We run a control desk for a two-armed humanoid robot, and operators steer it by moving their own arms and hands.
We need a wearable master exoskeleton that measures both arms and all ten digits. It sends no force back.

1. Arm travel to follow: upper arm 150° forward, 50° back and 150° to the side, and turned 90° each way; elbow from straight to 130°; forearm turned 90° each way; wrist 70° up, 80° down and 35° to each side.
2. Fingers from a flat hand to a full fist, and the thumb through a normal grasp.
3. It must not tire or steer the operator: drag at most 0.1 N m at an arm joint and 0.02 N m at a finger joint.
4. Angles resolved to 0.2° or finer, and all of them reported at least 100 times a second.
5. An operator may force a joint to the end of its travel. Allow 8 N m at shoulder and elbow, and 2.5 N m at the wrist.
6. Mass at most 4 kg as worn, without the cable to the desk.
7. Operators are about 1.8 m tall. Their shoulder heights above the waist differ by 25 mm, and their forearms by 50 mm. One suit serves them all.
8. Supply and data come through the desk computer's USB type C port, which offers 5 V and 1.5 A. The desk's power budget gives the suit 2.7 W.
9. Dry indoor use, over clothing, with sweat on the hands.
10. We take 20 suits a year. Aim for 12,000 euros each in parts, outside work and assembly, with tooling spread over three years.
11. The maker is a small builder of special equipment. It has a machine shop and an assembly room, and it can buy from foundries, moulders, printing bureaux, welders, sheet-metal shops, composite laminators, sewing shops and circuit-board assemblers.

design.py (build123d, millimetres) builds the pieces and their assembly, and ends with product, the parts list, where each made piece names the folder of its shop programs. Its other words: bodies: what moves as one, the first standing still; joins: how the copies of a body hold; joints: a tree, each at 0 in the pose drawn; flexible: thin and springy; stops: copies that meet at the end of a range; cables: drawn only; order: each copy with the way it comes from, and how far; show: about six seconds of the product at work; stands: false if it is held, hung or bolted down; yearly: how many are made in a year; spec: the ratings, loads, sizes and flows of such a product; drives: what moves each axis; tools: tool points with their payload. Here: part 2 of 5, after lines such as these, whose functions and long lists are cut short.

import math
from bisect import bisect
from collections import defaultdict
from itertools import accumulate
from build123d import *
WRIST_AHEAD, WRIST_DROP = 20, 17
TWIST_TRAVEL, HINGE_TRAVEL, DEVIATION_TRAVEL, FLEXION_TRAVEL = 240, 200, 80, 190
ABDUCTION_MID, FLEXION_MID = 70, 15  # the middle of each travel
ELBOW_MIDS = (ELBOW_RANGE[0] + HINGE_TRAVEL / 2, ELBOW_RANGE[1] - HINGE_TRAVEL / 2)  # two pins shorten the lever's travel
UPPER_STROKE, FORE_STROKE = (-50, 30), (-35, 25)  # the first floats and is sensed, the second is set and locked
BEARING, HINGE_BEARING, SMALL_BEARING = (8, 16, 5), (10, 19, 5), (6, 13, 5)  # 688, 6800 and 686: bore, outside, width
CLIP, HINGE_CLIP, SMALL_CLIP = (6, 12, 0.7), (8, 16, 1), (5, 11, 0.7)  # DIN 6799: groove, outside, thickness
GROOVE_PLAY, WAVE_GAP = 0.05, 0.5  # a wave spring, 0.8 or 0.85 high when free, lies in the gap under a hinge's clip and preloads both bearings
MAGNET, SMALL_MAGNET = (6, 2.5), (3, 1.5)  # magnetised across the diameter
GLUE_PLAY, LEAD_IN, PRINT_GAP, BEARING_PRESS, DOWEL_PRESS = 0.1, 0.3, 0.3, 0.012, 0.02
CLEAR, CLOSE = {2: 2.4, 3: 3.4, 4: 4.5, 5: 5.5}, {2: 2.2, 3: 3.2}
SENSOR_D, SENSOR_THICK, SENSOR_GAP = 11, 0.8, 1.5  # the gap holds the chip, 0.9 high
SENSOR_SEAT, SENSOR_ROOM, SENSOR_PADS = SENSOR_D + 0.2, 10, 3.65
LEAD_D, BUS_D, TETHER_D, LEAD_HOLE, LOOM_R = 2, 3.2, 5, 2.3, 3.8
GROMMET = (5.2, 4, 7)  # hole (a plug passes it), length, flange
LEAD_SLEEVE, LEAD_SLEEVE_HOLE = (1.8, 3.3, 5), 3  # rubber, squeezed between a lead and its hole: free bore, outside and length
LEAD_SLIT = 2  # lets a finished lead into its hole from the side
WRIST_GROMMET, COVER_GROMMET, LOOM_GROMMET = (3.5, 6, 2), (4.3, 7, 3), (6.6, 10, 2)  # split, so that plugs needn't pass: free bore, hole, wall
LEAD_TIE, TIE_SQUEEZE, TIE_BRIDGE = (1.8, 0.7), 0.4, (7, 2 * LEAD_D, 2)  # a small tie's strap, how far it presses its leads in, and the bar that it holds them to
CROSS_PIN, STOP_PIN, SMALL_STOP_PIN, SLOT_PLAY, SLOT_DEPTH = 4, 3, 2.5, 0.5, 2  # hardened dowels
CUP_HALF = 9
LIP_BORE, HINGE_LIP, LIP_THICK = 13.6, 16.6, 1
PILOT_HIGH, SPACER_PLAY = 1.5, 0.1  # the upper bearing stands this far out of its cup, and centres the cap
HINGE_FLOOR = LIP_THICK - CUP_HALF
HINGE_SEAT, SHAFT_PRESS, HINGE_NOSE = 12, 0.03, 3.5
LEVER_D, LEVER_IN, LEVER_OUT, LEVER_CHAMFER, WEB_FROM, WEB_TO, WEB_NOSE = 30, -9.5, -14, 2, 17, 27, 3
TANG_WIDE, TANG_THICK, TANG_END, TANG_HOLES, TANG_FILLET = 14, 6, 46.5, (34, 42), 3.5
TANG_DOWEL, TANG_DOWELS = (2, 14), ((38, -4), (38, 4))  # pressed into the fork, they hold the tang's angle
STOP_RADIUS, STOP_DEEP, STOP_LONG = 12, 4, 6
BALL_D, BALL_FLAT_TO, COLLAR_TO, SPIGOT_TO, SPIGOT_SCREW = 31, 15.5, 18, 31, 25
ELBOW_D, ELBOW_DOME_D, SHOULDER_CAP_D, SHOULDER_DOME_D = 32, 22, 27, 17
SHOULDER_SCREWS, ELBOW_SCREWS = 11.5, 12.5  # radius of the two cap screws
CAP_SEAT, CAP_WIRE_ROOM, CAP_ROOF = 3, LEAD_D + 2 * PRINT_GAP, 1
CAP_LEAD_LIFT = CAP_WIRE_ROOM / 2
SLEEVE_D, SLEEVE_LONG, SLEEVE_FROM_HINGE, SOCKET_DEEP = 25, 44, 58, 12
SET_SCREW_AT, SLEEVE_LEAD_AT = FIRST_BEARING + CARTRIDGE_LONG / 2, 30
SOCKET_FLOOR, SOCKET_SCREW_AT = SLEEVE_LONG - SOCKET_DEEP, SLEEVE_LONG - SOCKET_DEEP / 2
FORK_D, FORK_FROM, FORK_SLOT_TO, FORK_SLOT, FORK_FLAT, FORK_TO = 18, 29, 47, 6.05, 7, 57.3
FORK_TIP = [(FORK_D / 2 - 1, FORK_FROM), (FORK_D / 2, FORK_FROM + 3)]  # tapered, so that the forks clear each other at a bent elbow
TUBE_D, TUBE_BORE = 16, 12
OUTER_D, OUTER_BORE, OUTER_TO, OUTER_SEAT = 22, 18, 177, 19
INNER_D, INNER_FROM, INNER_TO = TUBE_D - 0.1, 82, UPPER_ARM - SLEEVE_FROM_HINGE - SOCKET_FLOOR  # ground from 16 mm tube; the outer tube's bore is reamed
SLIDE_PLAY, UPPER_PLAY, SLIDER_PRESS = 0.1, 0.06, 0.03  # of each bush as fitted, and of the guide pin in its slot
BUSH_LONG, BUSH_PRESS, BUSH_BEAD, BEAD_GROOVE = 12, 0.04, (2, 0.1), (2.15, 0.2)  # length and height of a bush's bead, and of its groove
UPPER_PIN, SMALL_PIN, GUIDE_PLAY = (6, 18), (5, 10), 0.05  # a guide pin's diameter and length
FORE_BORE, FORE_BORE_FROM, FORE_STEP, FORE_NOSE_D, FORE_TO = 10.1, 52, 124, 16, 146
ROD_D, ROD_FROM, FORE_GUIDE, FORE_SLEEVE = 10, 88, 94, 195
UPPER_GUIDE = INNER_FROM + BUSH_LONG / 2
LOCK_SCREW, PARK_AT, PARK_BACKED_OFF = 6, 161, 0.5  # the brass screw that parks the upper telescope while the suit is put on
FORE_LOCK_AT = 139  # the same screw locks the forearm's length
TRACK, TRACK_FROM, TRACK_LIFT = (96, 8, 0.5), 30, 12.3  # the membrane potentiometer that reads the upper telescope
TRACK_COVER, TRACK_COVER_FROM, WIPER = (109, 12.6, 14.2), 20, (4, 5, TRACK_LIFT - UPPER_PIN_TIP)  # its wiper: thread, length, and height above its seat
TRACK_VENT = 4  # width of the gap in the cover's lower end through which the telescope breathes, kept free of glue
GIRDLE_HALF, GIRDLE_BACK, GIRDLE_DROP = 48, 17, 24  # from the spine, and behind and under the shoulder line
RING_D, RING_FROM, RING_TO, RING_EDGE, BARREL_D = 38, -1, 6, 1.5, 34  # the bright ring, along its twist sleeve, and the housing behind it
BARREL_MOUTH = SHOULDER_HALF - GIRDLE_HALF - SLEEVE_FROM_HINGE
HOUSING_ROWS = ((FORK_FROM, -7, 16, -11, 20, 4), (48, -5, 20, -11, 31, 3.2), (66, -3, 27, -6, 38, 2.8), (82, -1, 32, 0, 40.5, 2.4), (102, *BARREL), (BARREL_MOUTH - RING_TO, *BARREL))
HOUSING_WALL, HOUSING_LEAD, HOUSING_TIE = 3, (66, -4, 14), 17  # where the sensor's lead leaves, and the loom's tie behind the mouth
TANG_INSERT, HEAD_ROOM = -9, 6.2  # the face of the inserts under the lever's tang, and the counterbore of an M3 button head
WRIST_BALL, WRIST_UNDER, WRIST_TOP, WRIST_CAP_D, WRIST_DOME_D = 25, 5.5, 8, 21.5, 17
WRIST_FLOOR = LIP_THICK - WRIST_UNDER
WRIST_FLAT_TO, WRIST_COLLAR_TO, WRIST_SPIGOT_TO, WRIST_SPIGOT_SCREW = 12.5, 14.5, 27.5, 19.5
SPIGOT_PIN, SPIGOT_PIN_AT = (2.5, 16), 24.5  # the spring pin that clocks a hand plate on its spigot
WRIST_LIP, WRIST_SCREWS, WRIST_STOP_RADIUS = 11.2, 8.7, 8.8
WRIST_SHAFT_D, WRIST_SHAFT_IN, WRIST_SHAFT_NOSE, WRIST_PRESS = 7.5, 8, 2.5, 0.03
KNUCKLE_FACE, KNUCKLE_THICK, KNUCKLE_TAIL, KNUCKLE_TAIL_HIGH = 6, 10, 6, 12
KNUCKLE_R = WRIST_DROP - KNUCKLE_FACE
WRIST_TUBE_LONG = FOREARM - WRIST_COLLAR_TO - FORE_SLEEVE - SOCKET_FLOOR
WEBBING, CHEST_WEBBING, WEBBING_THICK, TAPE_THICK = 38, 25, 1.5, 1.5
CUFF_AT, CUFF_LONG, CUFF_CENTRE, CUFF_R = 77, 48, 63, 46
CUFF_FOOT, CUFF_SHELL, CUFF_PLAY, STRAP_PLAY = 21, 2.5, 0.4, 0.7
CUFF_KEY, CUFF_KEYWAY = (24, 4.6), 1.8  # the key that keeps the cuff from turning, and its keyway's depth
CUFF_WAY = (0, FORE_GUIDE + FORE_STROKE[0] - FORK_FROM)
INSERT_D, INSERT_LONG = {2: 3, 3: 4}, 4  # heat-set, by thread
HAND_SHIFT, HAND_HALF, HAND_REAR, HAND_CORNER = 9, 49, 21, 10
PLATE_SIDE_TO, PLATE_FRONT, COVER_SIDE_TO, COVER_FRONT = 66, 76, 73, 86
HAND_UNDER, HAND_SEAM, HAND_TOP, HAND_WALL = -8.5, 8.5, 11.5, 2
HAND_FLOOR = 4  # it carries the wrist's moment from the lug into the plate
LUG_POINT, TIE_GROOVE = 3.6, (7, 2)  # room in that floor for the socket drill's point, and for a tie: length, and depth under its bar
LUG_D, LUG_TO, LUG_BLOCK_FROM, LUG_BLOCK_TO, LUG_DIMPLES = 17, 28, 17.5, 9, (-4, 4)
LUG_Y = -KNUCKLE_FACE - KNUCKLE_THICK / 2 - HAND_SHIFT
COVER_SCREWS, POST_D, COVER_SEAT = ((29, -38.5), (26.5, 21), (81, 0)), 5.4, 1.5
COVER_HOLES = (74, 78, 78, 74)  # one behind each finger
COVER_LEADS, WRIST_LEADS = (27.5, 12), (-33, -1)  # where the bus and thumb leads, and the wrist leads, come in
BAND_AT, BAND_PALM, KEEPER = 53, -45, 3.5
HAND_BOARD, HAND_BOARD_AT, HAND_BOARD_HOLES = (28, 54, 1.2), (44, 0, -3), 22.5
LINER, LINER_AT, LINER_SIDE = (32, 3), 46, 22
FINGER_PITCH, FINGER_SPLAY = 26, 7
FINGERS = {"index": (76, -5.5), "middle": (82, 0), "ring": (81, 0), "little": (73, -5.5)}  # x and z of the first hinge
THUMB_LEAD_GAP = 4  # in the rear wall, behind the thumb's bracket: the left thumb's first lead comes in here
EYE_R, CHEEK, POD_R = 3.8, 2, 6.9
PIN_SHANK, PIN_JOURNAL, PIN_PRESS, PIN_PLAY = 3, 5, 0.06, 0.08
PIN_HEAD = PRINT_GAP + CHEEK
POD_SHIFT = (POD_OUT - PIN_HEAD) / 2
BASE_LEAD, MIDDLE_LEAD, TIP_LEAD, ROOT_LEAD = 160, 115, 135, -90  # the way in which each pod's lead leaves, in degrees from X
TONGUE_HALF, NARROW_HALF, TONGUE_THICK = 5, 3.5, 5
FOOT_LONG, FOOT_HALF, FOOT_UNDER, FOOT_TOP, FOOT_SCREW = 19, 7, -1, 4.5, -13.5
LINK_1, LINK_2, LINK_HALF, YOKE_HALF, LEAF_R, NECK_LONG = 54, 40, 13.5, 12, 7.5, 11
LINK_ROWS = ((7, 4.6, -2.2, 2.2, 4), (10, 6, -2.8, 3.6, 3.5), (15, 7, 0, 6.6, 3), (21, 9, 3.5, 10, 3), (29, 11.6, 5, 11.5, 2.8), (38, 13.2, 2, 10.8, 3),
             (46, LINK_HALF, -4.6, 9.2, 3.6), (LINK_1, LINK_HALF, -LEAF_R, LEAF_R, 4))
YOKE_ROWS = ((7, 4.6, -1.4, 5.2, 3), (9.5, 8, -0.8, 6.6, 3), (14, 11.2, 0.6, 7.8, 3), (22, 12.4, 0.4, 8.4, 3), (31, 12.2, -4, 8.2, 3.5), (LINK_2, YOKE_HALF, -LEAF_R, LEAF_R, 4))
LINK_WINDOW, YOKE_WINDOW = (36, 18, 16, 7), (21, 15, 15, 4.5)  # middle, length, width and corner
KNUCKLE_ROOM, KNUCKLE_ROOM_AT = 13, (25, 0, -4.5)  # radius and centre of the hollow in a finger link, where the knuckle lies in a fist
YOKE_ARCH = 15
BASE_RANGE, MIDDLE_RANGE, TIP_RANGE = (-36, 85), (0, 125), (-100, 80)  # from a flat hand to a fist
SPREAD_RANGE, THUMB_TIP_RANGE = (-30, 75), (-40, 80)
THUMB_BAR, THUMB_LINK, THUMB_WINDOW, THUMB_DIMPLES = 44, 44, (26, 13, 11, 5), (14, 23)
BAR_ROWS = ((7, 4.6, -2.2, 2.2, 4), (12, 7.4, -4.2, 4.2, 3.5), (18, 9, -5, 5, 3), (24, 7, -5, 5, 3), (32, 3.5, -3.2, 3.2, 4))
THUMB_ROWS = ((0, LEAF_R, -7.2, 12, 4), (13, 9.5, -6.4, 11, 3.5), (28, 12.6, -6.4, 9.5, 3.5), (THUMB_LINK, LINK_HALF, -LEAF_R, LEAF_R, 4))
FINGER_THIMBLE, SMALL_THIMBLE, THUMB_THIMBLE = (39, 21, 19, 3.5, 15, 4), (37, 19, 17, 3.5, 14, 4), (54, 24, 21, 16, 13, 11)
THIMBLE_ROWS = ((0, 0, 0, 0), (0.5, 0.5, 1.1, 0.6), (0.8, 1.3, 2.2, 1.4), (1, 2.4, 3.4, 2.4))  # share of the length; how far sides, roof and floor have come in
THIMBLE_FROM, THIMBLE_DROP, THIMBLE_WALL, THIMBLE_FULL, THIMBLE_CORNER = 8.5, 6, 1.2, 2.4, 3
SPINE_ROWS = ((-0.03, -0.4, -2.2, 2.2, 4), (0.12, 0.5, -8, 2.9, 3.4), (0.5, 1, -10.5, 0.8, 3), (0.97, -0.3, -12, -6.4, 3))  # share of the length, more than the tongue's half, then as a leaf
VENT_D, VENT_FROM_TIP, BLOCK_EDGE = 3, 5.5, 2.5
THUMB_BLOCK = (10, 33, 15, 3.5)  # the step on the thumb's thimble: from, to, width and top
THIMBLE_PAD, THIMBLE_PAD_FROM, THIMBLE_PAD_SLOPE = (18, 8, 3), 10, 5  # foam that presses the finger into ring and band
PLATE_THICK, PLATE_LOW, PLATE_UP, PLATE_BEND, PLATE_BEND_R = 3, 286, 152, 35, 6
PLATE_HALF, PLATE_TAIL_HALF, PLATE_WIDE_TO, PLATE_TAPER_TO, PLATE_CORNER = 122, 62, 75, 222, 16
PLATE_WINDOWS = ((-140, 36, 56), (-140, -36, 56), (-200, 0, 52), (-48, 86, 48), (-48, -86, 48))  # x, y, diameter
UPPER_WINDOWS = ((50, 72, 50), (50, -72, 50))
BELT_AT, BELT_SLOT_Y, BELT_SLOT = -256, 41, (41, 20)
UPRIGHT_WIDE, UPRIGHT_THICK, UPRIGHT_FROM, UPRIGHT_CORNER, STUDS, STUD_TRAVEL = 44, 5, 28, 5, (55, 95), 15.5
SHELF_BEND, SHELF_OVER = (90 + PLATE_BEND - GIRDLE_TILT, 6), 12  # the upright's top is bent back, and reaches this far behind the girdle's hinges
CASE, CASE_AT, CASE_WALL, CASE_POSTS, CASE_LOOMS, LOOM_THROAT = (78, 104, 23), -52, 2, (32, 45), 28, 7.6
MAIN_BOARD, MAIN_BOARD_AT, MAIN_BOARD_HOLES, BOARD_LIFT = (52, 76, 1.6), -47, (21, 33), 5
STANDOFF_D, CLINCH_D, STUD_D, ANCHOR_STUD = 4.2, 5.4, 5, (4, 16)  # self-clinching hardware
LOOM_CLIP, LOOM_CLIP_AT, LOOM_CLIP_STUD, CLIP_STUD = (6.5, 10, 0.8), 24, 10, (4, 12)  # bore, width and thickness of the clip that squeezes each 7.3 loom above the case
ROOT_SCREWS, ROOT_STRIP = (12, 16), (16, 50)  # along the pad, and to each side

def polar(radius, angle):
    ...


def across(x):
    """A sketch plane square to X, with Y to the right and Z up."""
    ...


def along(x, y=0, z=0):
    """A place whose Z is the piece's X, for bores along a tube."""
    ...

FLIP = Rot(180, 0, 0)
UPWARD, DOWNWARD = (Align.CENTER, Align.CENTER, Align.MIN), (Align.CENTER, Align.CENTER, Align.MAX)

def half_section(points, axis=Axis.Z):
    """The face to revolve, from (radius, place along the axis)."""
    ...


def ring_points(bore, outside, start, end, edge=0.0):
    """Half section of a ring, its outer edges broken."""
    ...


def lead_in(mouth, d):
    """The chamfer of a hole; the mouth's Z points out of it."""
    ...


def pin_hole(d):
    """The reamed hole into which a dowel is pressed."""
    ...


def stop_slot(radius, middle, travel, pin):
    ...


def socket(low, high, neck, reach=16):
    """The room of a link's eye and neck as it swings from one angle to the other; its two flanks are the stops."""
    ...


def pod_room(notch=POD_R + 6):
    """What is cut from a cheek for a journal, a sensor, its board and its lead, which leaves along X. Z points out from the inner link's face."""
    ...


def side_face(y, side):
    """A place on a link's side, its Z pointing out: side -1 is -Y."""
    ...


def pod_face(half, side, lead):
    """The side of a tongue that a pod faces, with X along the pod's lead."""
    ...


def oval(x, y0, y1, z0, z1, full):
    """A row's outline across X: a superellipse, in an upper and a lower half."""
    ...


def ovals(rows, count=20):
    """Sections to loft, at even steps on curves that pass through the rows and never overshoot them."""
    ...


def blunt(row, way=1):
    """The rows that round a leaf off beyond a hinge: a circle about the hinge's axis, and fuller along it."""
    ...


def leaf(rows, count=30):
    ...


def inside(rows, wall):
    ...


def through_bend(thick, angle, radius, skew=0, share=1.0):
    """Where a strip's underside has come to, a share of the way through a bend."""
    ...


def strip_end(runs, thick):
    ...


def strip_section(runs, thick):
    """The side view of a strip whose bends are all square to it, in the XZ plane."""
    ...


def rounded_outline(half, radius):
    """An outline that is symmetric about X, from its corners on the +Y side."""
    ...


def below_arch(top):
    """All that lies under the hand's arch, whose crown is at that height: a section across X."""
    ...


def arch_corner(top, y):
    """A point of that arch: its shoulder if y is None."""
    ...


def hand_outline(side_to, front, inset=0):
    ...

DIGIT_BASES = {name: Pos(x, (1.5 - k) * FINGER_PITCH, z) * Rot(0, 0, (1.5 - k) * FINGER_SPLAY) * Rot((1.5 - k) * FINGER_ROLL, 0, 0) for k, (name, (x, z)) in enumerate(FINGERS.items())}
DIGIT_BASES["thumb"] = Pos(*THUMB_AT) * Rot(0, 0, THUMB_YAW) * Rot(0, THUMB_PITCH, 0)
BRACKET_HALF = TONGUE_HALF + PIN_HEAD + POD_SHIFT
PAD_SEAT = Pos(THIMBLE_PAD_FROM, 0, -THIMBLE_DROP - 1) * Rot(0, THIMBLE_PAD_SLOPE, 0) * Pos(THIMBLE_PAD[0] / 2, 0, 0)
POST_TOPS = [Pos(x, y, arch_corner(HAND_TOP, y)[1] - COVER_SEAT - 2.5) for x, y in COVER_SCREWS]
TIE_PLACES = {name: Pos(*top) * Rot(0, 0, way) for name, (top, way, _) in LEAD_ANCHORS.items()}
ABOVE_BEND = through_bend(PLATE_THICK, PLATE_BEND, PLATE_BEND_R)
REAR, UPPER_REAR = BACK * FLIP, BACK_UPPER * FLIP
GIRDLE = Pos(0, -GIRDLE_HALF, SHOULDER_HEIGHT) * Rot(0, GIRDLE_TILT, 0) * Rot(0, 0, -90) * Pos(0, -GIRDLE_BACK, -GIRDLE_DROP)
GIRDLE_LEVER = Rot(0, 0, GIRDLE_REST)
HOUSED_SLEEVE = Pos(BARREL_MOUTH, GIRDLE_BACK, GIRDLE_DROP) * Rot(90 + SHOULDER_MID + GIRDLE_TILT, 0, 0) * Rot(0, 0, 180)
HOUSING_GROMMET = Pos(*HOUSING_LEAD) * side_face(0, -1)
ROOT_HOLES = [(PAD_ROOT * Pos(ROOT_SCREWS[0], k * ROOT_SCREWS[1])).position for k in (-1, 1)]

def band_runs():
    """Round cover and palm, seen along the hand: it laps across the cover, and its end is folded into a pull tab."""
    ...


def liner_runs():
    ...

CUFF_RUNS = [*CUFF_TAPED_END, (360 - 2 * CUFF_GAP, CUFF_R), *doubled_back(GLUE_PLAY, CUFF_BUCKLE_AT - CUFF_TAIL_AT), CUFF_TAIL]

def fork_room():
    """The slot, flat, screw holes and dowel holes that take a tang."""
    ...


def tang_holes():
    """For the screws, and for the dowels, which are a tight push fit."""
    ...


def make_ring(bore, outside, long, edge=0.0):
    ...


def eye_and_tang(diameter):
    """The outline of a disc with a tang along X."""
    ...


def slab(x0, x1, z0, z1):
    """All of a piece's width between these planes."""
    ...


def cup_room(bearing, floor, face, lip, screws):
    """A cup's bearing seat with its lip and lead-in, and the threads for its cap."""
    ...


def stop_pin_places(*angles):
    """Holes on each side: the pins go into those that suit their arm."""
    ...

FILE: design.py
def make_elbow_cup():
    face, half = CUP_HALF - PILOT_HIGH, TANG_THICK / 2
    with BuildPart() as cup:
        extrude(Pos(0, 0, -CUP_HALF) * eye_and_tang(ELBOW_D), CUP_HALF + face)
        add([slab(WEB_FROM, TANG_END, half, face), slab(WEB_FROM, TANG_END, -CUP_HALF, -half)], mode=Mode.SUBTRACT)
        add(cup_room(HINGE_BEARING, HINGE_FLOOR, face, HINGE_LIP, ELBOW_SCREWS), mode=Mode.SUBTRACT)
        with Locations(*stop_pin_places(*ELBOW_MIDS)):
            Cylinder(pin_hole(STOP_PIN) / 2, STOP_DEEP + 0.5, align=UPWARD, mode=Mode.SUBTRACT)
        add(tang_holes(), mode=Mode.SUBTRACT)
    return cup.part


def ball_end(ball, collar, collar_to, spigot, spigot_to):
    """Half section of a ball with a collar and a spigot along X."""
    r = ball / 2
    neck = (math.sqrt(r * r - collar * collar / 4), collar / 2)
    with BuildSketch(mode=Mode.PRIVATE) as section:
        with BuildLine():
            ThreePointArc((-r, 0), (0, r), neck)
            Polyline(neck, (collar_to, collar / 2), (collar_to, spigot / 2), (spigot_to - 0.5, spigot / 2), (spigot_to, spigot / 2 - 0.5), (spigot_to, 0), (-r, 0))
        make_face()
    return section.sketch


def make_shoulder_cup():
    face = CUP_HALF - PILOT_HIGH
    with BuildPart() as cup:
        revolve(ball_end(BALL_D, OUTER_D, COLLAR_TO, OUTER_BORE - GLUE_PLAY, SPIGOT_TO), Axis.X)
        add([slab(-BALL_D, BALL_FLAT_TO, face, BALL_D), slab(-BALL_D, BALL_FLAT_TO, -BALL_D, -CUP_HALF)], mode=Mode.SUBTRACT)
        add(cup_room(HINGE_BEARING, HINGE_FLOOR, face, HINGE_LIP, SHOULDER_SCREWS), mode=Mode.SUBTRACT)
        with Locations(*stop_pin_places(90 - ABDUCTION_MID)):
            Cylinder(pin_hole(STOP_PIN) / 2, STOP_DEEP + 0.5, align=UPWARD, mode=Mode.SUBTRACT)
        with Locations((SPIGOT_SCREW, 0, 0)):
            Cylinder(3 / 2, OUTER_D, mode=Mode.SUBTRACT)
    return cup.part


def make_wrist_cup():
    face = WRIST_TOP - PILOT_HIGH
    with BuildPart() as cup:
        revolve(ball_end(WRIST_BALL, TUBE_D, WRIST_COLLAR_TO, TUBE_BORE - GLUE_PLAY, WRIST_SPIGOT_TO), Axis.X)
        add([slab(-WRIST_BALL, WRIST_FLAT_TO, face, WRIST_BALL), slab(-WRIST_BALL, WRIST_FLAT_TO, -WRIST_BALL, -WRIST_UNDER)], mode=Mode.SUBTRACT)
        add(cup_room(SMALL_BEARING, WRIST_FLOOR, face, WRIST_LIP, WRIST_SCREWS), mode=Mode.SUBTRACT)
        # One cup serves both wrist axes, so it has the stop slot of each.
        for middle, travel in ((180, DEVIATION_TRAVEL), (0, FLEXION_TRAVEL)):
            extrude(Pos(0, 0, -WRIST_UNDER) * stop_slot(WRIST_STOP_RADIUS, middle, travel, SMALL_STOP_PIN), SLOT_DEPTH, dir=(0, 0, 1), mode=Mode.SUBTRACT)
        for x, d in ((WRIST_SPIGOT_SCREW, 3), (SPIGOT_PIN_AT, SPIGOT_PIN[0])):
            with Locations(Pos(x, 0, 0) * Rot(90, 0, 0)):
                Cylinder(d / 2, TUBE_D, mode=Mode.SUBTRACT)
    return cup.part


def knuckle_outline():
    """Seen along the flexion axis, with the deviation axis at x = 0."""
    with BuildSketch(mode=Mode.PRIVATE) as outline:
        with Locations((WRIST_AHEAD, -WRIST_DROP)):
            Circle(KNUCKLE_R)
        with Locations((-KNUCKLE_TAIL, -KNUCKLE_FACE)):
            Rectangle(KNUCKLE_TAIL + WRIST_AHEAD, KNUCKLE_TAIL_HIGH, align=(Align.MIN, Align.MAX))
        fillet(outline.vertices().group_by(Axis.X)[0], 1.5)
        fillet(outline.vertices().filter_by(lambda v: abs(v.Y + KNUCKLE_FACE + KNUCKLE_TAIL_HIGH) < 0.01).sort_by(Axis.X)[-1], TANG_FILLET)
    return outline.sketch


FLEXION_PIN = tuple(a + b for a, b in zip((WRIST_AHEAD, -WRIST_DROP), polar(WRIST_STOP_RADIUS, -FLEXION_MID)))


def make_knuckle():
    with BuildPart() as knuckle:
        with BuildSketch(Plane.XZ):
            add(knuckle_outline())
            for centre, d in (((WRIST_AHEAD, -WRIST_DROP), WRIST_SHAFT_D), (FLEXION_PIN, pin_hole(SMALL_STOP_PIN))):
                with Locations(centre):
                    Circle(d / 2, mode=Mode.SUBTRACT)
        extrude(amount=KNUCKLE_THICK / 2, both=True)
        for x, d, deep in ((0, WRIST_SHAFT_D, WRIST_SHAFT_IN + 0.5), (WRIST_STOP_RADIUS, pin_hole(SMALL_STOP_PIN), STOP_DEEP + 0.5)):
            with Locations((x, 0, -KNUCKLE_FACE)):
                Cylinder(d / 2, deep, align=DOWNWARD, mode=Mode.SUBTRACT)
        for mouth in (Pos(0, 0, -KNUCKLE_FACE), *(Pos(WRIST_AHEAD, 0, -WRIST_DROP) * side_face(side * KNUCKLE_THICK / 2, side) for side in (-1, 1))):
            add(lead_in(mouth, WRIST_SHAFT_D), mode=Mode.SUBTRACT)
    return knuckle.part


def make_cap(diameter, dome, rim_high, half, nose, clip, bearing, screws):
    """Holds the sensor board over the magnet, and the outer rings down. Its lead leaves along +X."""
    foot, board = half - PILOT_HIGH, half + nose + SENSOR_GAP
    back = board + SENSOR_THICK
    top = back + CAP_WIRE_ROOM + CAP_ROOF
    with BuildPart() as cap:
        with Locations((0, 0, foot)):
            Cylinder(diameter / 2, rim_high, align=UPWARD)
            fillet(cap.edges().group_by(Axis.Z)[-1], min(2, (diameter - dome) / 2 - 0.3))
            Cylinder(dome / 2, top - foot, align=UPWARD)
            fillet(cap.edges().group_by(Axis.Z)[-1], 2)
        recess, room, over_clip = (bearing[1] + PRINT_GAP) / 2, clip[1] / 2 + PRINT_GAP, half + WAVE_GAP + clip[2] + 0.5
        clip_room = [(room, half), (room, over_clip), (SENSOR_SEAT / 2, over_clip)]
        revolve(half_section([(0, foot), (recess, foot), (recess, half), *clip_room, (SENSOR_SEAT / 2, back),
                              (SENSOR_ROOM / 2, back), (SENSOR_ROOM / 2, top - CAP_ROOF), (0, top - CAP_ROOF)]), Axis.Z, mode=Mode.SUBTRACT)
        with Locations((0, screws, foot + CAP_SEAT), (0, -screws, foot + CAP_SEAT)):
            Cylinder(CLOSE[2] / 2, CAP_SEAT, align=DOWNWARD, mode=Mode.SUBTRACT)
            Cylinder(2.1, top, align=UPWARD, mode=Mode.SUBTRACT)
        with Locations(along(0, 0, back + CAP_LEAD_LIFT)):
            Cylinder(LEAD_HOLE / 2, diameter, align=UPWARD, mode=Mode.SUBTRACT)
            Box(top, LEAD_SLIT, diameter, align=(Align.MIN, Align.CENTER, Align.MIN), mode=Mode.SUBTRACT)
            with Locations((0, 0, (dome - LEAD_SLEEVE[2]) / 2)):
                Cylinder(LEAD_SLEEVE_HOLE / 2, diameter, align=UPWARD, mode=Mode.SUBTRACT)
    return cap.part


def make_shoulder_cap():
    return make_cap(SHOULDER_CAP_D, SHOULDER_DOME_D, 6, CUP_HALF, HINGE_NOSE, HINGE_CLIP, HINGE_BEARING, SHOULDER_SCREWS)


def make_elbow_cap():
    return make_cap(ELBOW_D, ELBOW_DOME_D, 6, CUP_HALF, HINGE_NOSE, HINGE_CLIP, HINGE_BEARING, ELBOW_SCREWS)


def make_wrist_cap():
    return make_cap(WRIST_CAP_D, WRIST_DOME_D, 5, WRIST_TOP, WRIST_SHAFT_NOSE, SMALL_CLIP, SMALL_BEARING, WRIST_SCREWS)


def guide_slot(centre, stroke, pin, play=GUIDE_PLAY):
    """The slot in which a telescope's guide pin runs: its flanks pass the twist on, its ends are the stops."""
    with BuildSketch(mode=Mode.PRIVATE) as slot:
        with Locations((centre + sum(stroke) / 2, 0)):
            SlotOverall(stroke[1] - stroke[0] + pin[0], pin[0] + play)
    return slot.sketch


def bush_seat(d, mouth):
    """From a tube's mouth inward: lead-in, seat, and the groove for the bush's bead."""
    r, floor, (wide, deep) = d / 2, mouth - BUSH_LONG, BEAD_GROOVE
    return [(r + LEAD_IN, mouth), (r, mouth - LEAD_IN), (r, floor + wide), (r + deep, floor + wide), (r + deep, floor)]


def make_upper_tube():
    r = OUTER_BORE / 2
    with BuildPart() as tube:
        revolve(half_section([(r, COLLAR_TO + LEAD_IN), *ring_points(OUTER_BORE + 2 * LEAD_IN, OUTER_D, COLLAR_TO, OUTER_TO, LEAD_IN)[:-1],
                              *bush_seat(OUTER_SEAT, OUTER_TO), (r, OUTER_TO - BUSH_LONG)], Axis.X), Axis.X)
        extrude(guide_slot(UPPER_GUIDE, UPPER_STROKE, UPPER_PIN, UPPER_PLAY), OUTER_D, dir=(0, 0, 1), mode=Mode.SUBTRACT)
        with Locations((SPIGOT_SCREW, 0, 0)):
            Cylinder(CLEAR[3] / 2, OUTER_D, align=UPWARD, mode=Mode.SUBTRACT)
        with Locations((PARK_AT, 0, 0)):
            Cylinder(3 / 2, OUTER_D, align=DOWNWARD, mode=Mode.SUBTRACT)
    return tube.part


def make_track_cover():
    """Closes the upper tube's guide slot, and carries the track over the wiper. The head of the spigot's screw locates it."""
    long, wide, high = TRACK_COVER
    with BuildPart() as cover:
        with Locations((TRACK_COVER_FROM, 0, 0)):
            Box(long, wide, high, align=(Align.MIN, Align.CENTER, Align.MIN))
        fillet(cover.edges().group_by(Axis.Z)[-1], 2.4)
        with Locations(along(0)):
            Cylinder(OUTER_D / 2, OUTER_TO, align=UPWARD, mode=Mode.SUBTRACT)
        with Locations((TRACK_FROM + TRACK[0] / 2, 0, 0)):
            Box(TRACK[0] + PRINT_GAP, TRACK[1] + PRINT_GAP, TRACK_LIFT + TRACK[2], align=UPWARD, mode=Mode.SUBTRACT)
            Box(long, TRACK_VENT, TRACK_LIFT, align=(Align.MIN, Align.CENTER, Align.MIN), mode=Mode.SUBTRACT)
        with BuildSketch():
            with Locations((SPIGOT_SCREW, 0)):
                Circle(3)
                Rectangle(TRACK_FROM + LEAD_HOLE - SPIGOT_SCREW, LEAD_HOLE, align=(Align.MIN, Align.CENTER))  # the lead is bedded here in glue
        extrude(amount=high, mode=Mode.SUBTRACT)
    return cover.part


def make_tube(start, end, *holes, outside=TUBE_D):
    """A length of 16 mm tube with holes through both sides: (x, diameter, degrees from Z)."""
    with BuildPart() as tube:
        with BuildSketch(across(start)):
            Circle(outside / 2)
            Circle(TUBE_BORE / 2, mode=Mode.SUBTRACT)
        extrude(amount=end - start)
        for x, d, turn in holes:
            with Locations(Pos(x, 0, 0) * Rot(turn, 0, 0)):
                Cylinder(d / 2, TUBE_D + 2, mode=Mode.SUBTRACT)
    return tube.part


# A tube is bonded into its sleeve; the sleeve's screw stands in the tube's hole, and clocks it.
INNER_TUBE = (INNER_FROM, INNER_TO, (UPPER_GUIDE, pin_hole(UPPER_PIN[0]), 0), (INNER_TO - SOCKET_DEEP / 2, CLOSE[3], 90))
WRIST_TUBE = (0, WRIST_TUBE_LONG, (SOCKET_DEEP / 2, CLOSE[3], 0), (WRIST_TUBE_LONG + WRIST_COLLAR_TO - WRIST_SPIGOT_SCREW, CLEAR[3], 90))


def make_inner_tube():
    return make_tube(*INNER_TUBE, outside=INNER_D)


def make_wrist_tube():
    return make_tube(*WRIST_TUBE)


def make_shoulder_housing():
    """One half of the crossbar: a barrel round the flexion pivot, which slopes down to the girdle's hinge on the back."""
    floor, seat = BARREL_MOUTH - SLEEVE_LONG, SLEEVE_D / 2 + HOUSING_WALL
    with BuildPart() as housing:
        loft(ovals(HOUSING_ROWS))
        with Locations(HOUSING_GROMMET):
            Cylinder(GROMMET[2] / 2 + 1, HOUSING_WALL, align=DOWNWARD)
        with BuildPart(mode=Mode.SUBTRACT):
            loft(ovals(inside(HOUSING_ROWS, HOUSING_WALL)))
            add(slab(TANG_END + HOUSING_WALL, floor - HOUSING_WALL, -BARREL_D, 2 * BARREL_D), mode=Mode.INTERSECT)
        # The twist sleeve's seat, the way of its lead, and holes for its two screws
        with Locations(HOUSED_SLEEVE * along(0)):
            Cylinder((SLEEVE_D + PRINT_GAP) / 2, SLEEVE_LONG, align=UPWARD, mode=Mode.SUBTRACT)
            Cylinder(TUBE_BORE / 2, SLEEVE_LONG + HOUSING_WALL + 1, align=UPWARD, mode=Mode.SUBTRACT)
        with Locations(HOUSING_GROMMET):
            Cylinder(GROMMET[0] / 2, 4 * HOUSING_WALL, mode=Mode.SUBTRACT)
        add(lead_in(HOUSED_SLEEVE * along(RING_TO) * FLIP, SLEEVE_D + PRINT_GAP), mode=Mode.SUBTRACT)
        with Locations(*[HOUSED_SLEEVE * Pos(x, 0, 0) for x in (SET_SCREW_AT, SOCKET_SCREW_AT)]):
            Cylinder(CLEAR[3] / 2, BARREL_D, align=UPWARD, mode=Mode.SUBTRACT)
        # The socket for the lever's tang, which two screws draw together from their inserts
        with Locations(GIRDLE_LEVER):
            Box(TANG_END, TANG_WIDE + PRINT_GAP, TANG_THICK + GLUE_PLAY, align=(Align.MIN, Align.CENTER, Align.CENTER), mode=Mode.SUBTRACT)
        with Locations(*[GIRDLE_LEVER * Pos(x, 0, TANG_INSERT + INSERT_LONG) for x in TANG_HOLES]):
            Cylinder(CLEAR[3] / 2, BARREL_D, align=UPWARD, mode=Mode.SUBTRACT)
            Cylinder(INSERT_D[3] / 2, BARREL_D, align=DOWNWARD, mode=Mode.SUBTRACT)
        with Locations(HOUSED_SLEEVE * Pos(SOCKET_SCREW_AT, 0, seat), *[GIRDLE_LEVER * Pos(x, 0, FORK_FLAT) for x in TANG_HOLES]):
            Cylinder(HEAD_ROOM / 2, BARREL_D, align=UPWARD, mode=Mode.SUBTRACT)
    return housing.part


def make_left_shoulder_housing():
    return mirror(make_shoulder_housing(), Plane.XZ)


def make_shoulder_ring():
    return make_ring(SLEEVE_D + GLUE_PLAY, RING_D, RING_TO - RING_FROM, RING_EDGE)


def make_forearm_tube():
    """The cuff's key runs in the guide slot and in a keyway out to the fork's end, which the tang's screw then closes."""
    r, nose, bore = FORK_D / 2, FORE_NOSE_D / 2, FORE_BORE / 2
    with BuildPart() as tube:
        revolve(half_section([(0, FORK_FROM), *FORK_TIP, (r, FORE_STEP), (nose, FORE_STEP + 2), (nose, FORE_TO - LEAD_IN), (nose - LEAD_IN, FORE_TO),
                              (bore + LEAD_IN, FORE_TO), (bore, FORE_TO - LEAD_IN), (bore, FORE_BORE_FROM), (0, FORE_BORE_FROM - 1.8)], Axis.X), Axis.X)
        add(fork_room(), mode=Mode.SUBTRACT)
        extrude(guide_slot(FORE_GUIDE, FORE_STROKE, SMALL_PIN), FORK_D, dir=(0, 0, -1), mode=Mode.SUBTRACT)
        extrude(Pos(0, 0, -r) * guide_slot(FORK_FROM, CUFF_WAY, SMALL_PIN), CUFF_KEYWAY, dir=(0, 0, 1), mode=Mode.SUBTRACT)
        with Locations((FORE_LOCK_AT, 0, 0)):
            Cylinder(3 / 2, FORK_D, align=DOWNWARD, mode=Mode.SUBTRACT)
    return tube.part


# Bore and outside, as turned. The bush's bore closes by its press, and the slider's outside grows by its own.
UPPER_BUSH = (INNER_D + SLIDE_PLAY + BUSH_PRESS, OUTER_SEAT + BUSH_PRESS)
UPPER_SLIDER = (INNER_D - SLIDER_PRESS, OUTER_BORE - SLIDE_PLAY - SLIDER_PRESS)
SLIDER_HOLE_PLAY = 0.1


def make_upper_bush():
    """The bush in the telescope's mouth; the bead at z = 0 goes in first, and springs into its groove."""
    bore, outside = UPPER_BUSH
    r, (long, high) = outside / 2, BUSH_BEAD
    with BuildPart() as bush:
        revolve(half_section([(bore / 2, 0), (r + high - LEAD_IN, 0), (r + high, LEAD_IN), (r + high, long), (r, long), *ring_points(bore, outside, 0, BUSH_LONG, LEAD_IN)[3:]]), Axis.Z)
    return bush.part


def make_upper_slider():
    """The bush that is pressed on the telescope's inner end; the guide pin stands in its hole."""
    *outside, (r, mouth) = ring_points(*UPPER_SLIDER, -BUSH_LONG / 2, BUSH_LONG / 2, LEAD_IN)
    with BuildPart() as slider:
        revolve(half_section([*outside, (r + LEAD_IN, mouth), (r, mouth - LEAD_IN)], Axis.X), Axis.X)
        Cylinder((UPPER_PIN[0] + SLIDER_HOLE_PLAY) / 2, OUTER_BORE, align=UPWARD, mode=Mode.SUBTRACT)
    return slider.part


def make_cuff_block():
    """A keyed collar that floats along the forearm tube as the wrist bends. The strap and its tail pass through the slot in its foot."""
    bore, inner, outer = FORK_D + CUFF_PLAY, CUFF_R - GLUE_PLAY, CUFF_R + 2 * WEBBING_THICK + PRINT_GAP
    with BuildPart() as block:
        with BuildSketch(across(0)):
            Circle(bore / 2 + CUFF_SHELL)
            RectangleRounded(CUFF_FOOT, CUFF_CENTRE - inner + CUFF_SHELL + 1, 1.5, align=(Align.CENTER, Align.MAX))
            Circle(bore / 2, mode=Mode.SUBTRACT)
            with Locations((0, -CUFF_CENTRE)):
                Circle(inner - CUFF_SHELL, mode=Mode.SUBTRACT)
        extrude(amount=CUFF_LONG / 2, both=True)
        with BuildSketch(across(0)):
            with Locations((0, -CUFF_CENTRE)):
                Circle(outer)
                Circle(inner, mode=Mode.SUBTRACT)
        extrude(amount=WEBBING / 2 + STRAP_PLAY, both=True, mode=Mode.SUBTRACT)
        add([lead_in(Rot(0, side * 90, 0) * Pos(0, 0, CUFF_LONG / 2), bore) for side in (-1, 1)], mode=Mode.SUBTRACT)
        with BuildSketch(Plane.XY.offset(CUFF_KEYWAY - FORK_D / 2 - PRINT_GAP)):
            SlotOverall(*CUFF_KEY)
        extrude(amount=-CUFF_SHELL)
    return block.part


def make_strip(runs, wide, thick):
    with BuildPart() as strip:
        extrude(strip_section(runs, thick), wide / 2, dir=(0, 1, 0), both=True)
    return strip.part


def make_cuff_strap():
    return make_strip(CUFF_RUNS, WEBBING, WEBBING_THICK)

# ======================================================================== hand pieces

def make_hand_plate():
    socket_y = LUG_Y
    with BuildPart() as plate:
        extrude(hand_outline(PLATE_SIDE_TO, PLATE_FRONT), 30, dir=(0, 0, 1), both=True)
        with Locations((PLATE_FRONT - 8, 0, 0)):
            Box(COVER_SCREWS[2][0] - PLATE_FRONT + 8, POST_D, 60, align=(Align.MIN, Align.CENTER, Align.CENTER))
        with BuildPart(mode=Mode.SUBTRACT):
            extrude(hand_outline(COVER_SIDE_TO + 20, COVER_FRONT + 20, HAND_WALL), 30, dir=(0, 0, 1), both=True)
            extrude(below_arch(HAND_UNDER + HAND_FLOOR), 130, dir=(1, 0, 0), mode=Mode.SUBTRACT)
        # Pads for the digits' brackets, bosses for the board, posts for the cover
        for base in DIGIT_BASES.values():
            with Locations(base * Pos(-POD_R - 0.4, 0, FOOT_UNDER + 1)):
                Box(FOOT_LONG - POD_R + 1.4, 2 * FOOT_HALF + 3, 14, align=(Align.MAX, Align.CENTER, Align.MAX))
        with Locations(*[Pos(*HAND_BOARD_AT) * Pos(0, k * HAND_BOARD_HOLES) for k in (-1, 1)]):
            Cylinder(2.8, 10, align=DOWNWARD)
        with Locations(*POST_TOPS):
            Cylinder(POST_D / 2, 25, align=DOWNWARD)
        # Bars on two legs, to which the leads are tied before their plugs
        with BuildPart():
            with Locations(*TIE_PLACES.values()):
                Box(*TIE_BRIDGE[:2], 14, align=DOWNWARD)
                with Locations((0, 0, -TIE_BRIDGE[2])):
                    Box(LEAD_TIE[0] + 1, TIE_BRIDGE[1], 14, align=DOWNWARD, mode=Mode.SUBTRACT)
        with Locations(TIE_PLACES["cover"] * Pos(0, 0, -TIE_BRIDGE[2])):
            Box(LEAD_TIE[0] + 1, *TIE_GROOVE, align=DOWNWARD, mode=Mode.SUBTRACT)
        extrude(below_arch(HAND_SEAM), 130, dir=(1, 0, 0), mode=Mode.INTERSECT)
        extrude(below_arch(HAND_UNDER), 130, dir=(1, 0, 0), mode=Mode.SUBTRACT)
        # The lug that takes the wrist cup's spigot
        with BuildPart() as lug:
            with BuildSketch(across(LUG_BLOCK_FROM)):
                with Locations(((socket_y + LUG_BLOCK_TO) / 2, 0.5)):
                    RectangleRounded(LUG_BLOCK_TO - socket_y, 14, 4)
            extrude(amount=HAND_REAR + 1 - LUG_BLOCK_FROM)
            with Locations(along(WRIST_COLLAR_TO, socket_y)):
                Cylinder(LUG_D / 2 - 0.2, LUG_TO - WRIST_COLLAR_TO, align=UPWARD)
        with Locations(along(WRIST_COLLAR_TO, socket_y)):
            Cylinder(TUBE_BORE / 2, LUG_TO - WRIST_COLLAR_TO, align=UPWARD, mode=Mode.SUBTRACT)
        with Locations(along(LUG_TO, socket_y)):
            Cone(TUBE_BORE / 2, 0, LUG_POINT, align=UPWARD, mode=Mode.SUBTRACT)
        with Locations((WRIST_SPIGOT_SCREW, socket_y, TUBE_D / 2)):
            Cylinder(CLEAR[3] / 2, TUBE_D / 2, align=DOWNWARD, mode=Mode.SUBTRACT)
            Cylinder(3.2, 5, align=UPWARD, mode=Mode.SUBTRACT)
        with Locations((SPIGOT_PIN_AT, socket_y, 0)):
            Cylinder(SPIGOT_PIN[0] / 2, 2 * LUG_D, mode=Mode.SUBTRACT)
        with Locations(*[(HAND_REAR - 1.3, y, 5) for y in LUG_DIMPLES]):
            Cylinder(1.2, 2.6, align=UPWARD, mode=Mode.SUBTRACT)
        with Locations(along(HAND_REAR, *WRIST_LEADS)):
            Cylinder(WRIST_GROMMET[1] / 2, 2 * HAND_WALL, mode=Mode.SUBTRACT)
            Box(HAND_TOP, LEAD_SLIT, 2 * HAND_WALL, align=(Align.MAX, Align.CENTER, Align.CENTER), mode=Mode.SUBTRACT)
        for base in DIGIT_BASES.values():
            with Locations(base * Pos(-POD_R - 0.4, 0, 0)):
                Box(30, 2 * (BRACKET_HALF + PRINT_GAP), 40, align=(Align.MIN, Align.CENTER, Align.CENTER), mode=Mode.SUBTRACT)
            with Locations(base * Pos(0, 0, FOOT_UNDER)):
                Box(FOOT_LONG + 0.2, 2 * FOOT_HALF + 0.4, 14, align=(Align.MAX, Align.CENTER, Align.MIN), mode=Mode.SUBTRACT)
            with Locations(base * Pos(0, 0, FOOT_UNDER + 2)):  # the lead lies beside the foot
                Box(FOOT_LONG + 0.2, 2 * (BRACKET_HALF + PRINT_GAP), 14, align=(Align.MAX, Align.CENTER, Align.MIN), mode=Mode.SUBTRACT)
            with Locations(base * Pos(FOOT_SCREW, 0, FOOT_UNDER)):
                Cylinder(INSERT_D[3] / 2, 2 * INSERT_LONG, align=DOWNWARD, mode=Mode.SUBTRACT)
        with Locations(DIGIT_BASES["thumb"] * Pos(-FOOT_LONG, 0, FOOT_UNDER + 2)):
            Box(THUMB_LEAD_GAP, 2 * (BRACKET_HALF + PRINT_GAP), 14, align=(Align.MAX, Align.CENTER, Align.MIN), mode=Mode.SUBTRACT)
        with Locations(*[Pos(*HAND_BOARD_AT) * Pos(0, k * HAND_BOARD_HOLES) for k in (-1, 1)]):
            Cylinder(1.7 / 2, 10, align=DOWNWARD, mode=Mode.SUBTRACT)
        with Locations(*POST_TOPS):
            Cylinder(INSERT_D[2] / 2, INSERT_LONG + 1.5, align=DOWNWARD, mode=Mode.SUBTRACT)
    return plate.part


def make_hand_cover():
    with BuildPart() as cover:
        extrude(hand_outline(COVER_SIDE_TO, COVER_FRONT), 30, dir=(0, 0, 1), both=True)
        extrude(below_arch(HAND_TOP), 130, dir=(1, 0, 0), mode=Mode.INTERSECT)
        rim = [e for e in cover.edges() if all(p.Z > arch_corner(HAND_TOP, p.Y)[1] - 1 for p in (e @ 0, e @ 1))]
        crown = [f for f in cover.faces() if f.normal_at().Z > 0.5]
        fillet([e for e in rim if sum(e in f.edges() for f in crown) == 1], 2.2)
        # The keeper under which the palm band passes
        with BuildPart():
            with BuildSketch():
                with Locations((BAND_AT, HAND_HALF - 6)):
                    RectangleRounded(WEBBING + 2 + 2 * KEEPER, 2 * (KEEPER + 8.5), 2)
                    Rectangle(WEBBING + 2, 17, mode=Mode.SUBTRACT)
                split(bisect_by=Plane.XZ.offset(6 - HAND_HALF), keep=Keep.BOTTOM)
            extrude(amount=30, both=True)
            extrude(below_arch(HAND_TOP), 130, dir=(1, 0, 0), mode=Mode.INTERSECT)
        extrude(below_arch(HAND_SEAM), 130, dir=(1, 0, 0), mode=Mode.SUBTRACT)
        with Locations(*POST_TOPS):
            Cylinder(POST_D / 2, 2, align=UPWARD)
            Cylinder(CLEAR[2] / 2, 10, align=UPWARD, mode=Mode.SUBTRACT)
        with Locations(*[post * Pos(0, 0, 2) for post in POST_TOPS]):
            Cylinder(2.05, 10, align=UPWARD, mode=Mode.SUBTRACT)
        with BuildSketch():
            with Locations(COVER_LEADS):
                Circle(COVER_GROMMET[1] / 2)
                Rectangle(COVER_LEADS[0], LEAD_SLIT, align=(Align.MAX, Align.CENTER))
            with Locations((WRIST_SPIGOT_SCREW, LUG_Y)):
                Circle(4, mode=Mode.ADD)
            with Locations(*[(x, (1.5 - k) * FINGER_PITCH) for k, x in enumerate(COVER_HOLES)]):
                Circle(2.3)
        extrude(amount=20, both=True, mode=Mode.SUBTRACT)
        with Locations(DIGIT_BASES["thumb"] * Pos(FOOT_SCREW, 0, FOOT_TOP)):  # room for the thumb's screw
            Cylinder(3.2, 1.7 + PRINT_GAP, align=UPWARD, mode=Mode.SUBTRACT)
        with Locations(DIGIT_BASES["thumb"] * Pos(0, 0, FOOT_TOP + PRINT_GAP)):
            Box(FOOT_LONG + PRINT_GAP, 2 * (BRACKET_HALF + PRINT_GAP), 5, align=(Align.MAX, Align.CENTER, Align.MAX), mode=Mode.SUBTRACT)
    return cover.part


def make_left_hand_plate():
    return mirror(make_hand_plate(), Plane.XZ)


def make_left_hand_cover():
    return mirror(make_hand_cover(), Plane.XZ)


def make_hand_liner():
    return make_strip(liner_runs()[0], *LINER)


def make_palm_band():
    return make_strip(band_runs()[0], WEBBING, WEBBING_THICK)


def make_digit_bracket():
    with BuildPart() as bracket:
        with Locations(Rot(90, 0, 0)):
            Cylinder(POD_R, 2 * BRACKET_HALF)
        chamfer(bracket.edges().filter_by(GeomType.CIRCLE), LEAD_IN)
        with BuildSketch(Plane.XY.offset(FOOT_UNDER)):
            with Locations((-FOOT_LONG / 2, 0)):
                RectangleRounded(FOOT_LONG, 2 * FOOT_HALF, 1.5)
            with Locations((FOOT_SCREW, 0)):
                Circle(CLEAR[3] / 2, mode=Mode.SUBTRACT)
        extrude(amount=FOOT_TOP - FOOT_UNDER)
        extrude(Plane.XZ.offset(-POD_SHIFT) * socket(-BASE_RANGE[1], -BASE_RANGE[0], TONGUE_THICK / 2), TONGUE_HALF + PRINT_GAP, both=True, mode=Mode.SUBTRACT)
        with Locations(Rot(90, 0, 0)):
            Cylinder(PIN_SHANK / 2, 2 * BRACKET_HALF, mode=Mode.SUBTRACT)
        add(Pos(0, POD_SHIFT, 0) * pod_face(TONGUE_HALF, -1, BASE_LEAD) * pod_room(POD_R + 3), mode=Mode.SUBTRACT)
    return bracket.part


def tongue_view(neck=TONGUE_THICK / 2, rise=0, long=NECK_LONG):
    """A link's eye, and the neck whose flanks meet the stops; seen from the side."""
    with BuildSketch(mode=Mode.PRIVATE) as view:
        Circle(EYE_R)
        Rectangle(long, 2 * neck, rotation=rise, align=(Align.MIN, Align.CENTER))
        fillet(view.vertices().sort_by(Axis.X)[-2:], 0.8 * neck)
        Circle(PIN_SHANK / 2, mode=Mode.SUBTRACT)
    return Plane.XZ * view.sketch


def window(middle, *size):
    with BuildSketch(mode=Mode.PRIVATE) as outline:
        with Locations((middle, 0)):
            RectangleRounded(*size)
    return outline.sketch


def make_finger_link():
    """From the hand plate to over the first phalanx: a leaf that arches round the knuckle of a fist."""
    with BuildPart() as link:
        loft(leaf([*LINK_ROWS, *blunt(LINK_ROWS[-1])]))
        extrude(tongue_view(), TONGUE_HALF, both=True)
        extrude(window(*LINK_WINDOW), 2 * LEAF_R, both=True, mode=Mode.SUBTRACT)
        with Locations(Pos(*KNUCKLE_ROOM_AT) * Rot(0, 90, 0)):
            Sphere(KNUCKLE_ROOM, mode=Mode.SUBTRACT)
        add(Pos(LINK_1, 0, 0) * tip_room(TONGUE_HALF, [limit - YOKE_ARCH for limit in MIDDLE_RANGE], EYE_R, MIDDLE_LEAD), mode=Mode.SUBTRACT)
    return link.part


def tip_room(tongue, limits, neck=TONGUE_THICK / 2, lead=TIP_LEAD):
    """What is cut from a leaf's end for the next link's tongue, the pin and the sensor."""
    with BuildPart(mode=Mode.PRIVATE) as room:
        extrude(Plane.XZ * socket(-limits[1], -limits[0], neck), tongue + PRINT_GAP, both=True)
        with Locations(Rot(90, 0, 0)):
            Cylinder(PIN_SHANK / 2, 3 * LINK_HALF)
        add(pod_face(tongue, -1, lead) * pod_room())
    return room.part


def make_finger_yoke():
    """A shorter leaf, which arches over the finger's middle joint, down to the thimble's back."""
    with BuildPart() as yoke:
        loft(leaf([*YOKE_ROWS, *blunt(YOKE_ROWS[-1])]))
        extrude(tongue_view(EYE_R, YOKE_ARCH), TONGUE_HALF, both=True)
        extrude(window(*YOKE_WINDOW), 2 * LEAF_R, both=True, mode=Mode.SUBTRACT)
        add(Pos(LINK_2, 0, 0) * tip_room(NARROW_HALF, TIP_RANGE), mode=Mode.SUBTRACT)
    return yoke.part


def thimble_sections(size, wall):
    tip, wide, deep = size[:3]
    rows = [(THIMBLE_FROM + share * (tip - THIMBLE_FROM), sides - wide / 2, wide / 2 - sides, floor - THIMBLE_DROP - deep, -THIMBLE_DROP - roof, THIMBLE_FULL)
            for share, sides, roof, floor in THIMBLE_ROWS]
    return [oval(*row) for row in inside(rows, -wall)]


def make_thimble(size=FINGER_THIMBLE, tongue=NARROW_HALF, block=None):
    """On the last phalanx, whose pad it leaves bare. The spine on its back begins as the tongue of the tip hinge."""
    tip, wide, deep, ring, open_long, open_under = size
    vent, axis = tip - VENT_FROM_TIP, -THIMBLE_DROP - deep / 2
    with BuildPart() as thimble:
        loft(leaf([(THIMBLE_FROM + share * (tip - THIMBLE_FROM), tongue + more, *rest) for share, more, *rest in SPINE_ROWS], 12))
        extrude(tongue_view(), tongue, both=True)
        loft(thimble_sections(size, THIMBLE_WALL))
        if block:
            start, end, across_block, top = block
            with BuildPart() as step:
                with Locations((start, 0, top)):
                    Box(end - start, across_block, top - axis, align=(Align.MIN, Align.CENTER, Align.MAX))
                fillet(step.edges().group_by(Axis.Z)[-1] + step.edges().filter_by(Axis.Z), BLOCK_EDGE)
        with BuildPart(mode=Mode.SUBTRACT):
            loft(thimble_sections(size, 0))
            with Locations(PAD_SEAT):
                Box(*THIMBLE_PAD, align=UPWARD, mode=Mode.SUBTRACT)
        # The window between ring and band, and three vents at the nail
        with BuildSketch(Plane.XZ):
            with Locations((THIMBLE_FROM + ring, -THIMBLE_DROP - open_under)):
                RectangleRounded(open_long, 2 * deep, THIMBLE_CORNER, align=(Align.MIN, Align.MAX))
            with Locations((vent, axis - 2.5)):
                Circle(VENT_D / 2)
        extrude(amount=wide, both=True, mode=Mode.SUBTRACT)
        with Locations((vent, 0, axis)):
            Cylinder(VENT_D / 2, deep, align=UPWARD, mode=Mode.SUBTRACT)
    return thimble.part


def make_small_thimble():
    return make_thimble(SMALL_THIMBLE)


def make_thumb_thimble():
    return make_thimble(THUMB_THIMBLE, TONGUE_HALF, THUMB_BLOCK)


def make_thimble_pad():
    with BuildPart() as pad:
        with BuildSketch():
            RectangleRounded(*THIMBLE_PAD[:2], 3)
        extrude(amount=THIMBLE_PAD[2])
    return pad.part


def make_thumb_bar():
    """From the hand plate's corner round to the base of the thumb."""
    with BuildPart() as bar:
        loft(leaf(BAR_ROWS, 12))
        extrude(tongue_view(), TONGUE_HALF, both=True)
        extrude(Pos(THUMB_BAR, 0, 0) * Rot(90, 0, 180) * tongue_view(EYE_R, long=THUMB_BAR / 2), NARROW_HALF, both=True)
        with Locations(*[(x, 0, NARROW_HALF + PRINT_GAP) for x in THUMB_DIMPLES]):
            Cylinder(1, LEAF_R, align=UPWARD, mode=Mode.SUBTRACT)
    return bar.part


ROOT_POD = Pos(0, 0, NARROW_HALF) * Rot(0, 0, ROOT_LEAD)


def make_thumb_link():
    """A wedge along the thumb, with a window through it and a sensor sunk into each end."""
    with BuildPart() as link:
        loft(leaf([*blunt(THUMB_ROWS[0], -1), *THUMB_ROWS, *blunt(THUMB_ROWS[-1])], 36))
        extrude(window(*THUMB_WINDOW), 2 * LEAF_R, both=True, mode=Mode.SUBTRACT)
        add(Pos(THUMB_LINK, 0, 0) * tip_room(TONGUE_HALF, THUMB_TIP_RANGE), mode=Mode.SUBTRACT)
        extrude(socket(-90 - SPREAD_RANGE[1], -90 - SPREAD_RANGE[0], EYE_R), NARROW_HALF + PRINT_GAP, dir=(0, 0, 1), both=True, mode=Mode.SUBTRACT)
        Cylinder(PIN_SHANK / 2, 3 * LEAF_R, mode=Mode.SUBTRACT)
        add(ROOT_POD * pod_room(), mode=Mode.SUBTRACT)
    return link.part


def make_left_thumb_link():
    return mirror(make_thumb_link(), Plane.XZ)


def digit_pin_points(half):
    """A journal with the magnet's pocket, a knurled shank right through a tongue, and a plain end that runs in the far cheek."""
    shank, journal, pocket = (PIN_SHANK + PIN_PRESS) / 2, (PIN_JOURNAL - PIN_PLAY) / 2, (SMALL_MAGNET[0] + GLUE_PLAY) / 2
    tail, knurl, end = (PIN_SHANK - PIN_PLAY) / 2, 0.5 - 2 * half, -2 * half - PIN_HEAD
    return [(0, end), (tail - 0.2, end), (tail, end + 0.2), (tail, knurl), (shank, knurl + 0.3), (shank, 0), (journal, 0), (journal, PIN_HEAD - 0.2), (journal - 0.2, PIN_HEAD),
            (pocket, PIN_HEAD), (pocket, PIN_HEAD - SMALL_MAGNET[1]), (0, PIN_HEAD - SMALL_MAGNET[1])]


def make_pivot_pin():
    with BuildPart() as pin:
        revolve(half_section(digit_pin_points(NARROW_HALF)), Axis.Z)
    return pin.part


def make_base_pin():
    with BuildPart() as pin:
        revolve(half_section(digit_pin_points(TONGUE_HALF)), Axis.Z)
    return pin.part


# ======================================================================== boards

def make_sensor_board():
    with BuildPart() as board:
        Cylinder(SENSOR_D / 2, SENSOR_THICK, align=UPWARD)
    return board.part


def make_board(size, holes, hole_d):
    with BuildPart() as board:
        with BuildSketch():
            RectangleRounded(*size[:2], 2)
            with Locations(*holes):
                Circle(hole_d / 2, mode=Mode.SUBTRACT)
        extrude(amount=size[2])
    return board.part


def corners(x, y):
    return [(i * x, j * y) for i in (-1, 1) for j in (-1, 1)]


HAND_BOARD_SCREWS = [(0, -HAND_BOARD_HOLES), (0, HAND_BOARD_HOLES)]
HAND_ROW, HAND_SOCKET_PITCH, HAND_REAR_SOCKETS = 10.2, 13, 15
HAND_SOCKETS = {**{name: ((HAND_ROW, (1.5 - k) * HAND_SOCKET_PITCH), 9) for k, name in enumerate(FINGERS)},  # JST SH: place and pins, three for each sensor
                "thumb": ((-HAND_ROW, HAND_REAR_SOCKETS), 9), "bus": ((-HAND_ROW, 0), 4), "wrist": ((-HAND_ROW, -HAND_REAR_SOCKETS), 9)}
MAIN_ROWS = ((20.5, (3.5, 10.5, 17.5, 24.5)), (11, (6, 14.5, 23, 31.5)))  # JST SH, eight an arm
MAIN_SOCKETS = [(x, side * y) for side in (-1, 1) for x, row in MAIN_ROWS for y in row]
TETHER_SOCKET, MAIN_BUSES, MAIN_TRACKS = (-21, 0), (7, 15), (3, 11)  # JST PH; the sockets that take a bus cable, and a telescope's track


def make_hand_board():
    return make_board(HAND_BOARD, HAND_BOARD_SCREWS, 2.7)


def make_main_board():
    return make_board(MAIN_BOARD, corners(*MAIN_BOARD_HOLES), 3.2)


# ======================================================================== back and harness

BELT_SCREWS = [(BELT_AT, side * ROOT_SCREWS[1]) for side in (-1, 1)]


def plate_lower_outline():
    """The back plate below its bend, which is at x = 0."""
    with BuildSketch(mode=Mode.PRIVATE) as outline:
        add(rounded_outline([(-PLATE_LOW, PLATE_TAIL_HALF), (-PLATE_TAPER_TO, PLATE_TAIL_HALF), (-PLATE_WIDE_TO, PLATE_HALF), (50, PLATE_HALF)], PLATE_CORNER))
        Rectangle(60, 300, align=(Align.MIN, Align.CENTER), mode=Mode.SUBTRACT)
        for x, y, d in PLATE_WINDOWS:
            with Locations((x, y)):
                Circle(d / 2, mode=Mode.SUBTRACT)
        with Locations((BELT_AT, BELT_SLOT_Y), (BELT_AT, -BELT_SLOT_Y)):
            RectangleRounded(*BELT_SLOT, 1.5, mode=Mode.SUBTRACT)
        with Locations(*BELT_SCREWS):
            Circle(CLINCH_D / 2, mode=Mode.SUBTRACT)
        with Locations(*[(CASE_AT + x, y) for x, y in corners(*CASE_POSTS)], *[(MAIN_BOARD_AT + x, y) for x, y in corners(*MAIN_BOARD_HOLES)]):
            Circle(STANDOFF_D / 2, mode=Mode.SUBTRACT)
    return outline.sketch


def plate_upper_outline():
    """The back plate above its bend, which ends at x = 0."""
    with BuildSketch(mode=Mode.PRIVATE) as outline:
        add(rounded_outline([(-50, PLATE_HALF), (PLATE_UP, PLATE_HALF)], PLATE_CORNER))
        Rectangle(60, 300, align=(Align.MAX, Align.CENTER), mode=Mode.SUBTRACT)
        for x, y, d in UPPER_WINDOWS:
            with Locations((x, y)):
                Circle(d / 2, mode=Mode.SUBTRACT)
        with Locations(*[(x, 0) for x in STUDS]):
            Circle(STUD_D / 2, mode=Mode.SUBTRACT)
        with Locations(*[(LOOM_CLIP_AT, side * (CASE_LOOMS + LOOM_CLIP_STUD)) for side in (-1, 1)]):
            Circle(CLIP_STUD[0] / 2, mode=Mode.SUBTRACT)
        with Locations(*[(p.X, side * p.Y) for p in ROOT_HOLES for side in (-1, 1)]):
            Circle(CLEAR[4] / 2, mode=Mode.SUBTRACT)
    return outline.sketch


def make_back_plate():
    with BuildPart() as plate:
        extrude(plate_lower_outline(), PLATE_THICK, dir=(0, 0, 1))
        extrude(strip_section([(PLATE_BEND, PLATE_BEND_R)], PLATE_THICK), PLATE_HALF, dir=(0, 1, 0), both=True)
        extrude(ABOVE_BEND * plate_upper_outline(), PLATE_THICK, dir=Plane(ABOVE_BEND).z_dir)
    return plate.part


def upright_runs():
    """Up the plate, then back as a shelf under the tangs of the girdle's cups."""
    seat, bend = (UPPER_REAR.inverse() * GIRDLE * Pos(0, 0, -TANG_THICK / 2)).position, through_bend(UPRIGHT_THICK, *SHELF_BEND).position
    x, z = polar(1, SHELF_BEND[0])
    reach = (seat.Z - bend.Z) / z
    return [seat.X - bend.X - reach * x - UPRIGHT_FROM, SHELF_BEND, reach + SHELF_OVER]


def upright_leg(long):
    """One of the upright's two flats, from its rounded end to the bend."""
    with BuildSketch(mode=Mode.PRIVATE) as leg:
        Rectangle(long, UPRIGHT_WIDE, align=(Align.MIN, Align.CENTER))
        fillet(leg.vertices().group_by(Axis.X)[0], UPRIGHT_CORNER)
    return leg.sketch


def upright_slot():
    with BuildSketch(mode=Mode.PRIVATE) as slot:
        with Locations((sum(STUDS) / 2 - UPRIGHT_FROM, 0)):
            SlotCenterToCenter(STUDS[1] - STUDS[0] + 2 * STUD_TRAVEL, CLEAR[STUD_D])
    return slot.sketch


SHELF = strip_end(upright_runs(), UPRIGHT_THICK) * Rot(0, 0, 180)  # on the top of its free end; Z points into it
SHELF_SCREWS, SHELF_DOWELS = ([SHELF * Pos(SHELF_OVER + y, side * (GIRDLE_HALF - x)) for side in (-1, 1) for x, y in holes] for holes in ([(x, 0) for x in TANG_HOLES], TANG_DOWELS))
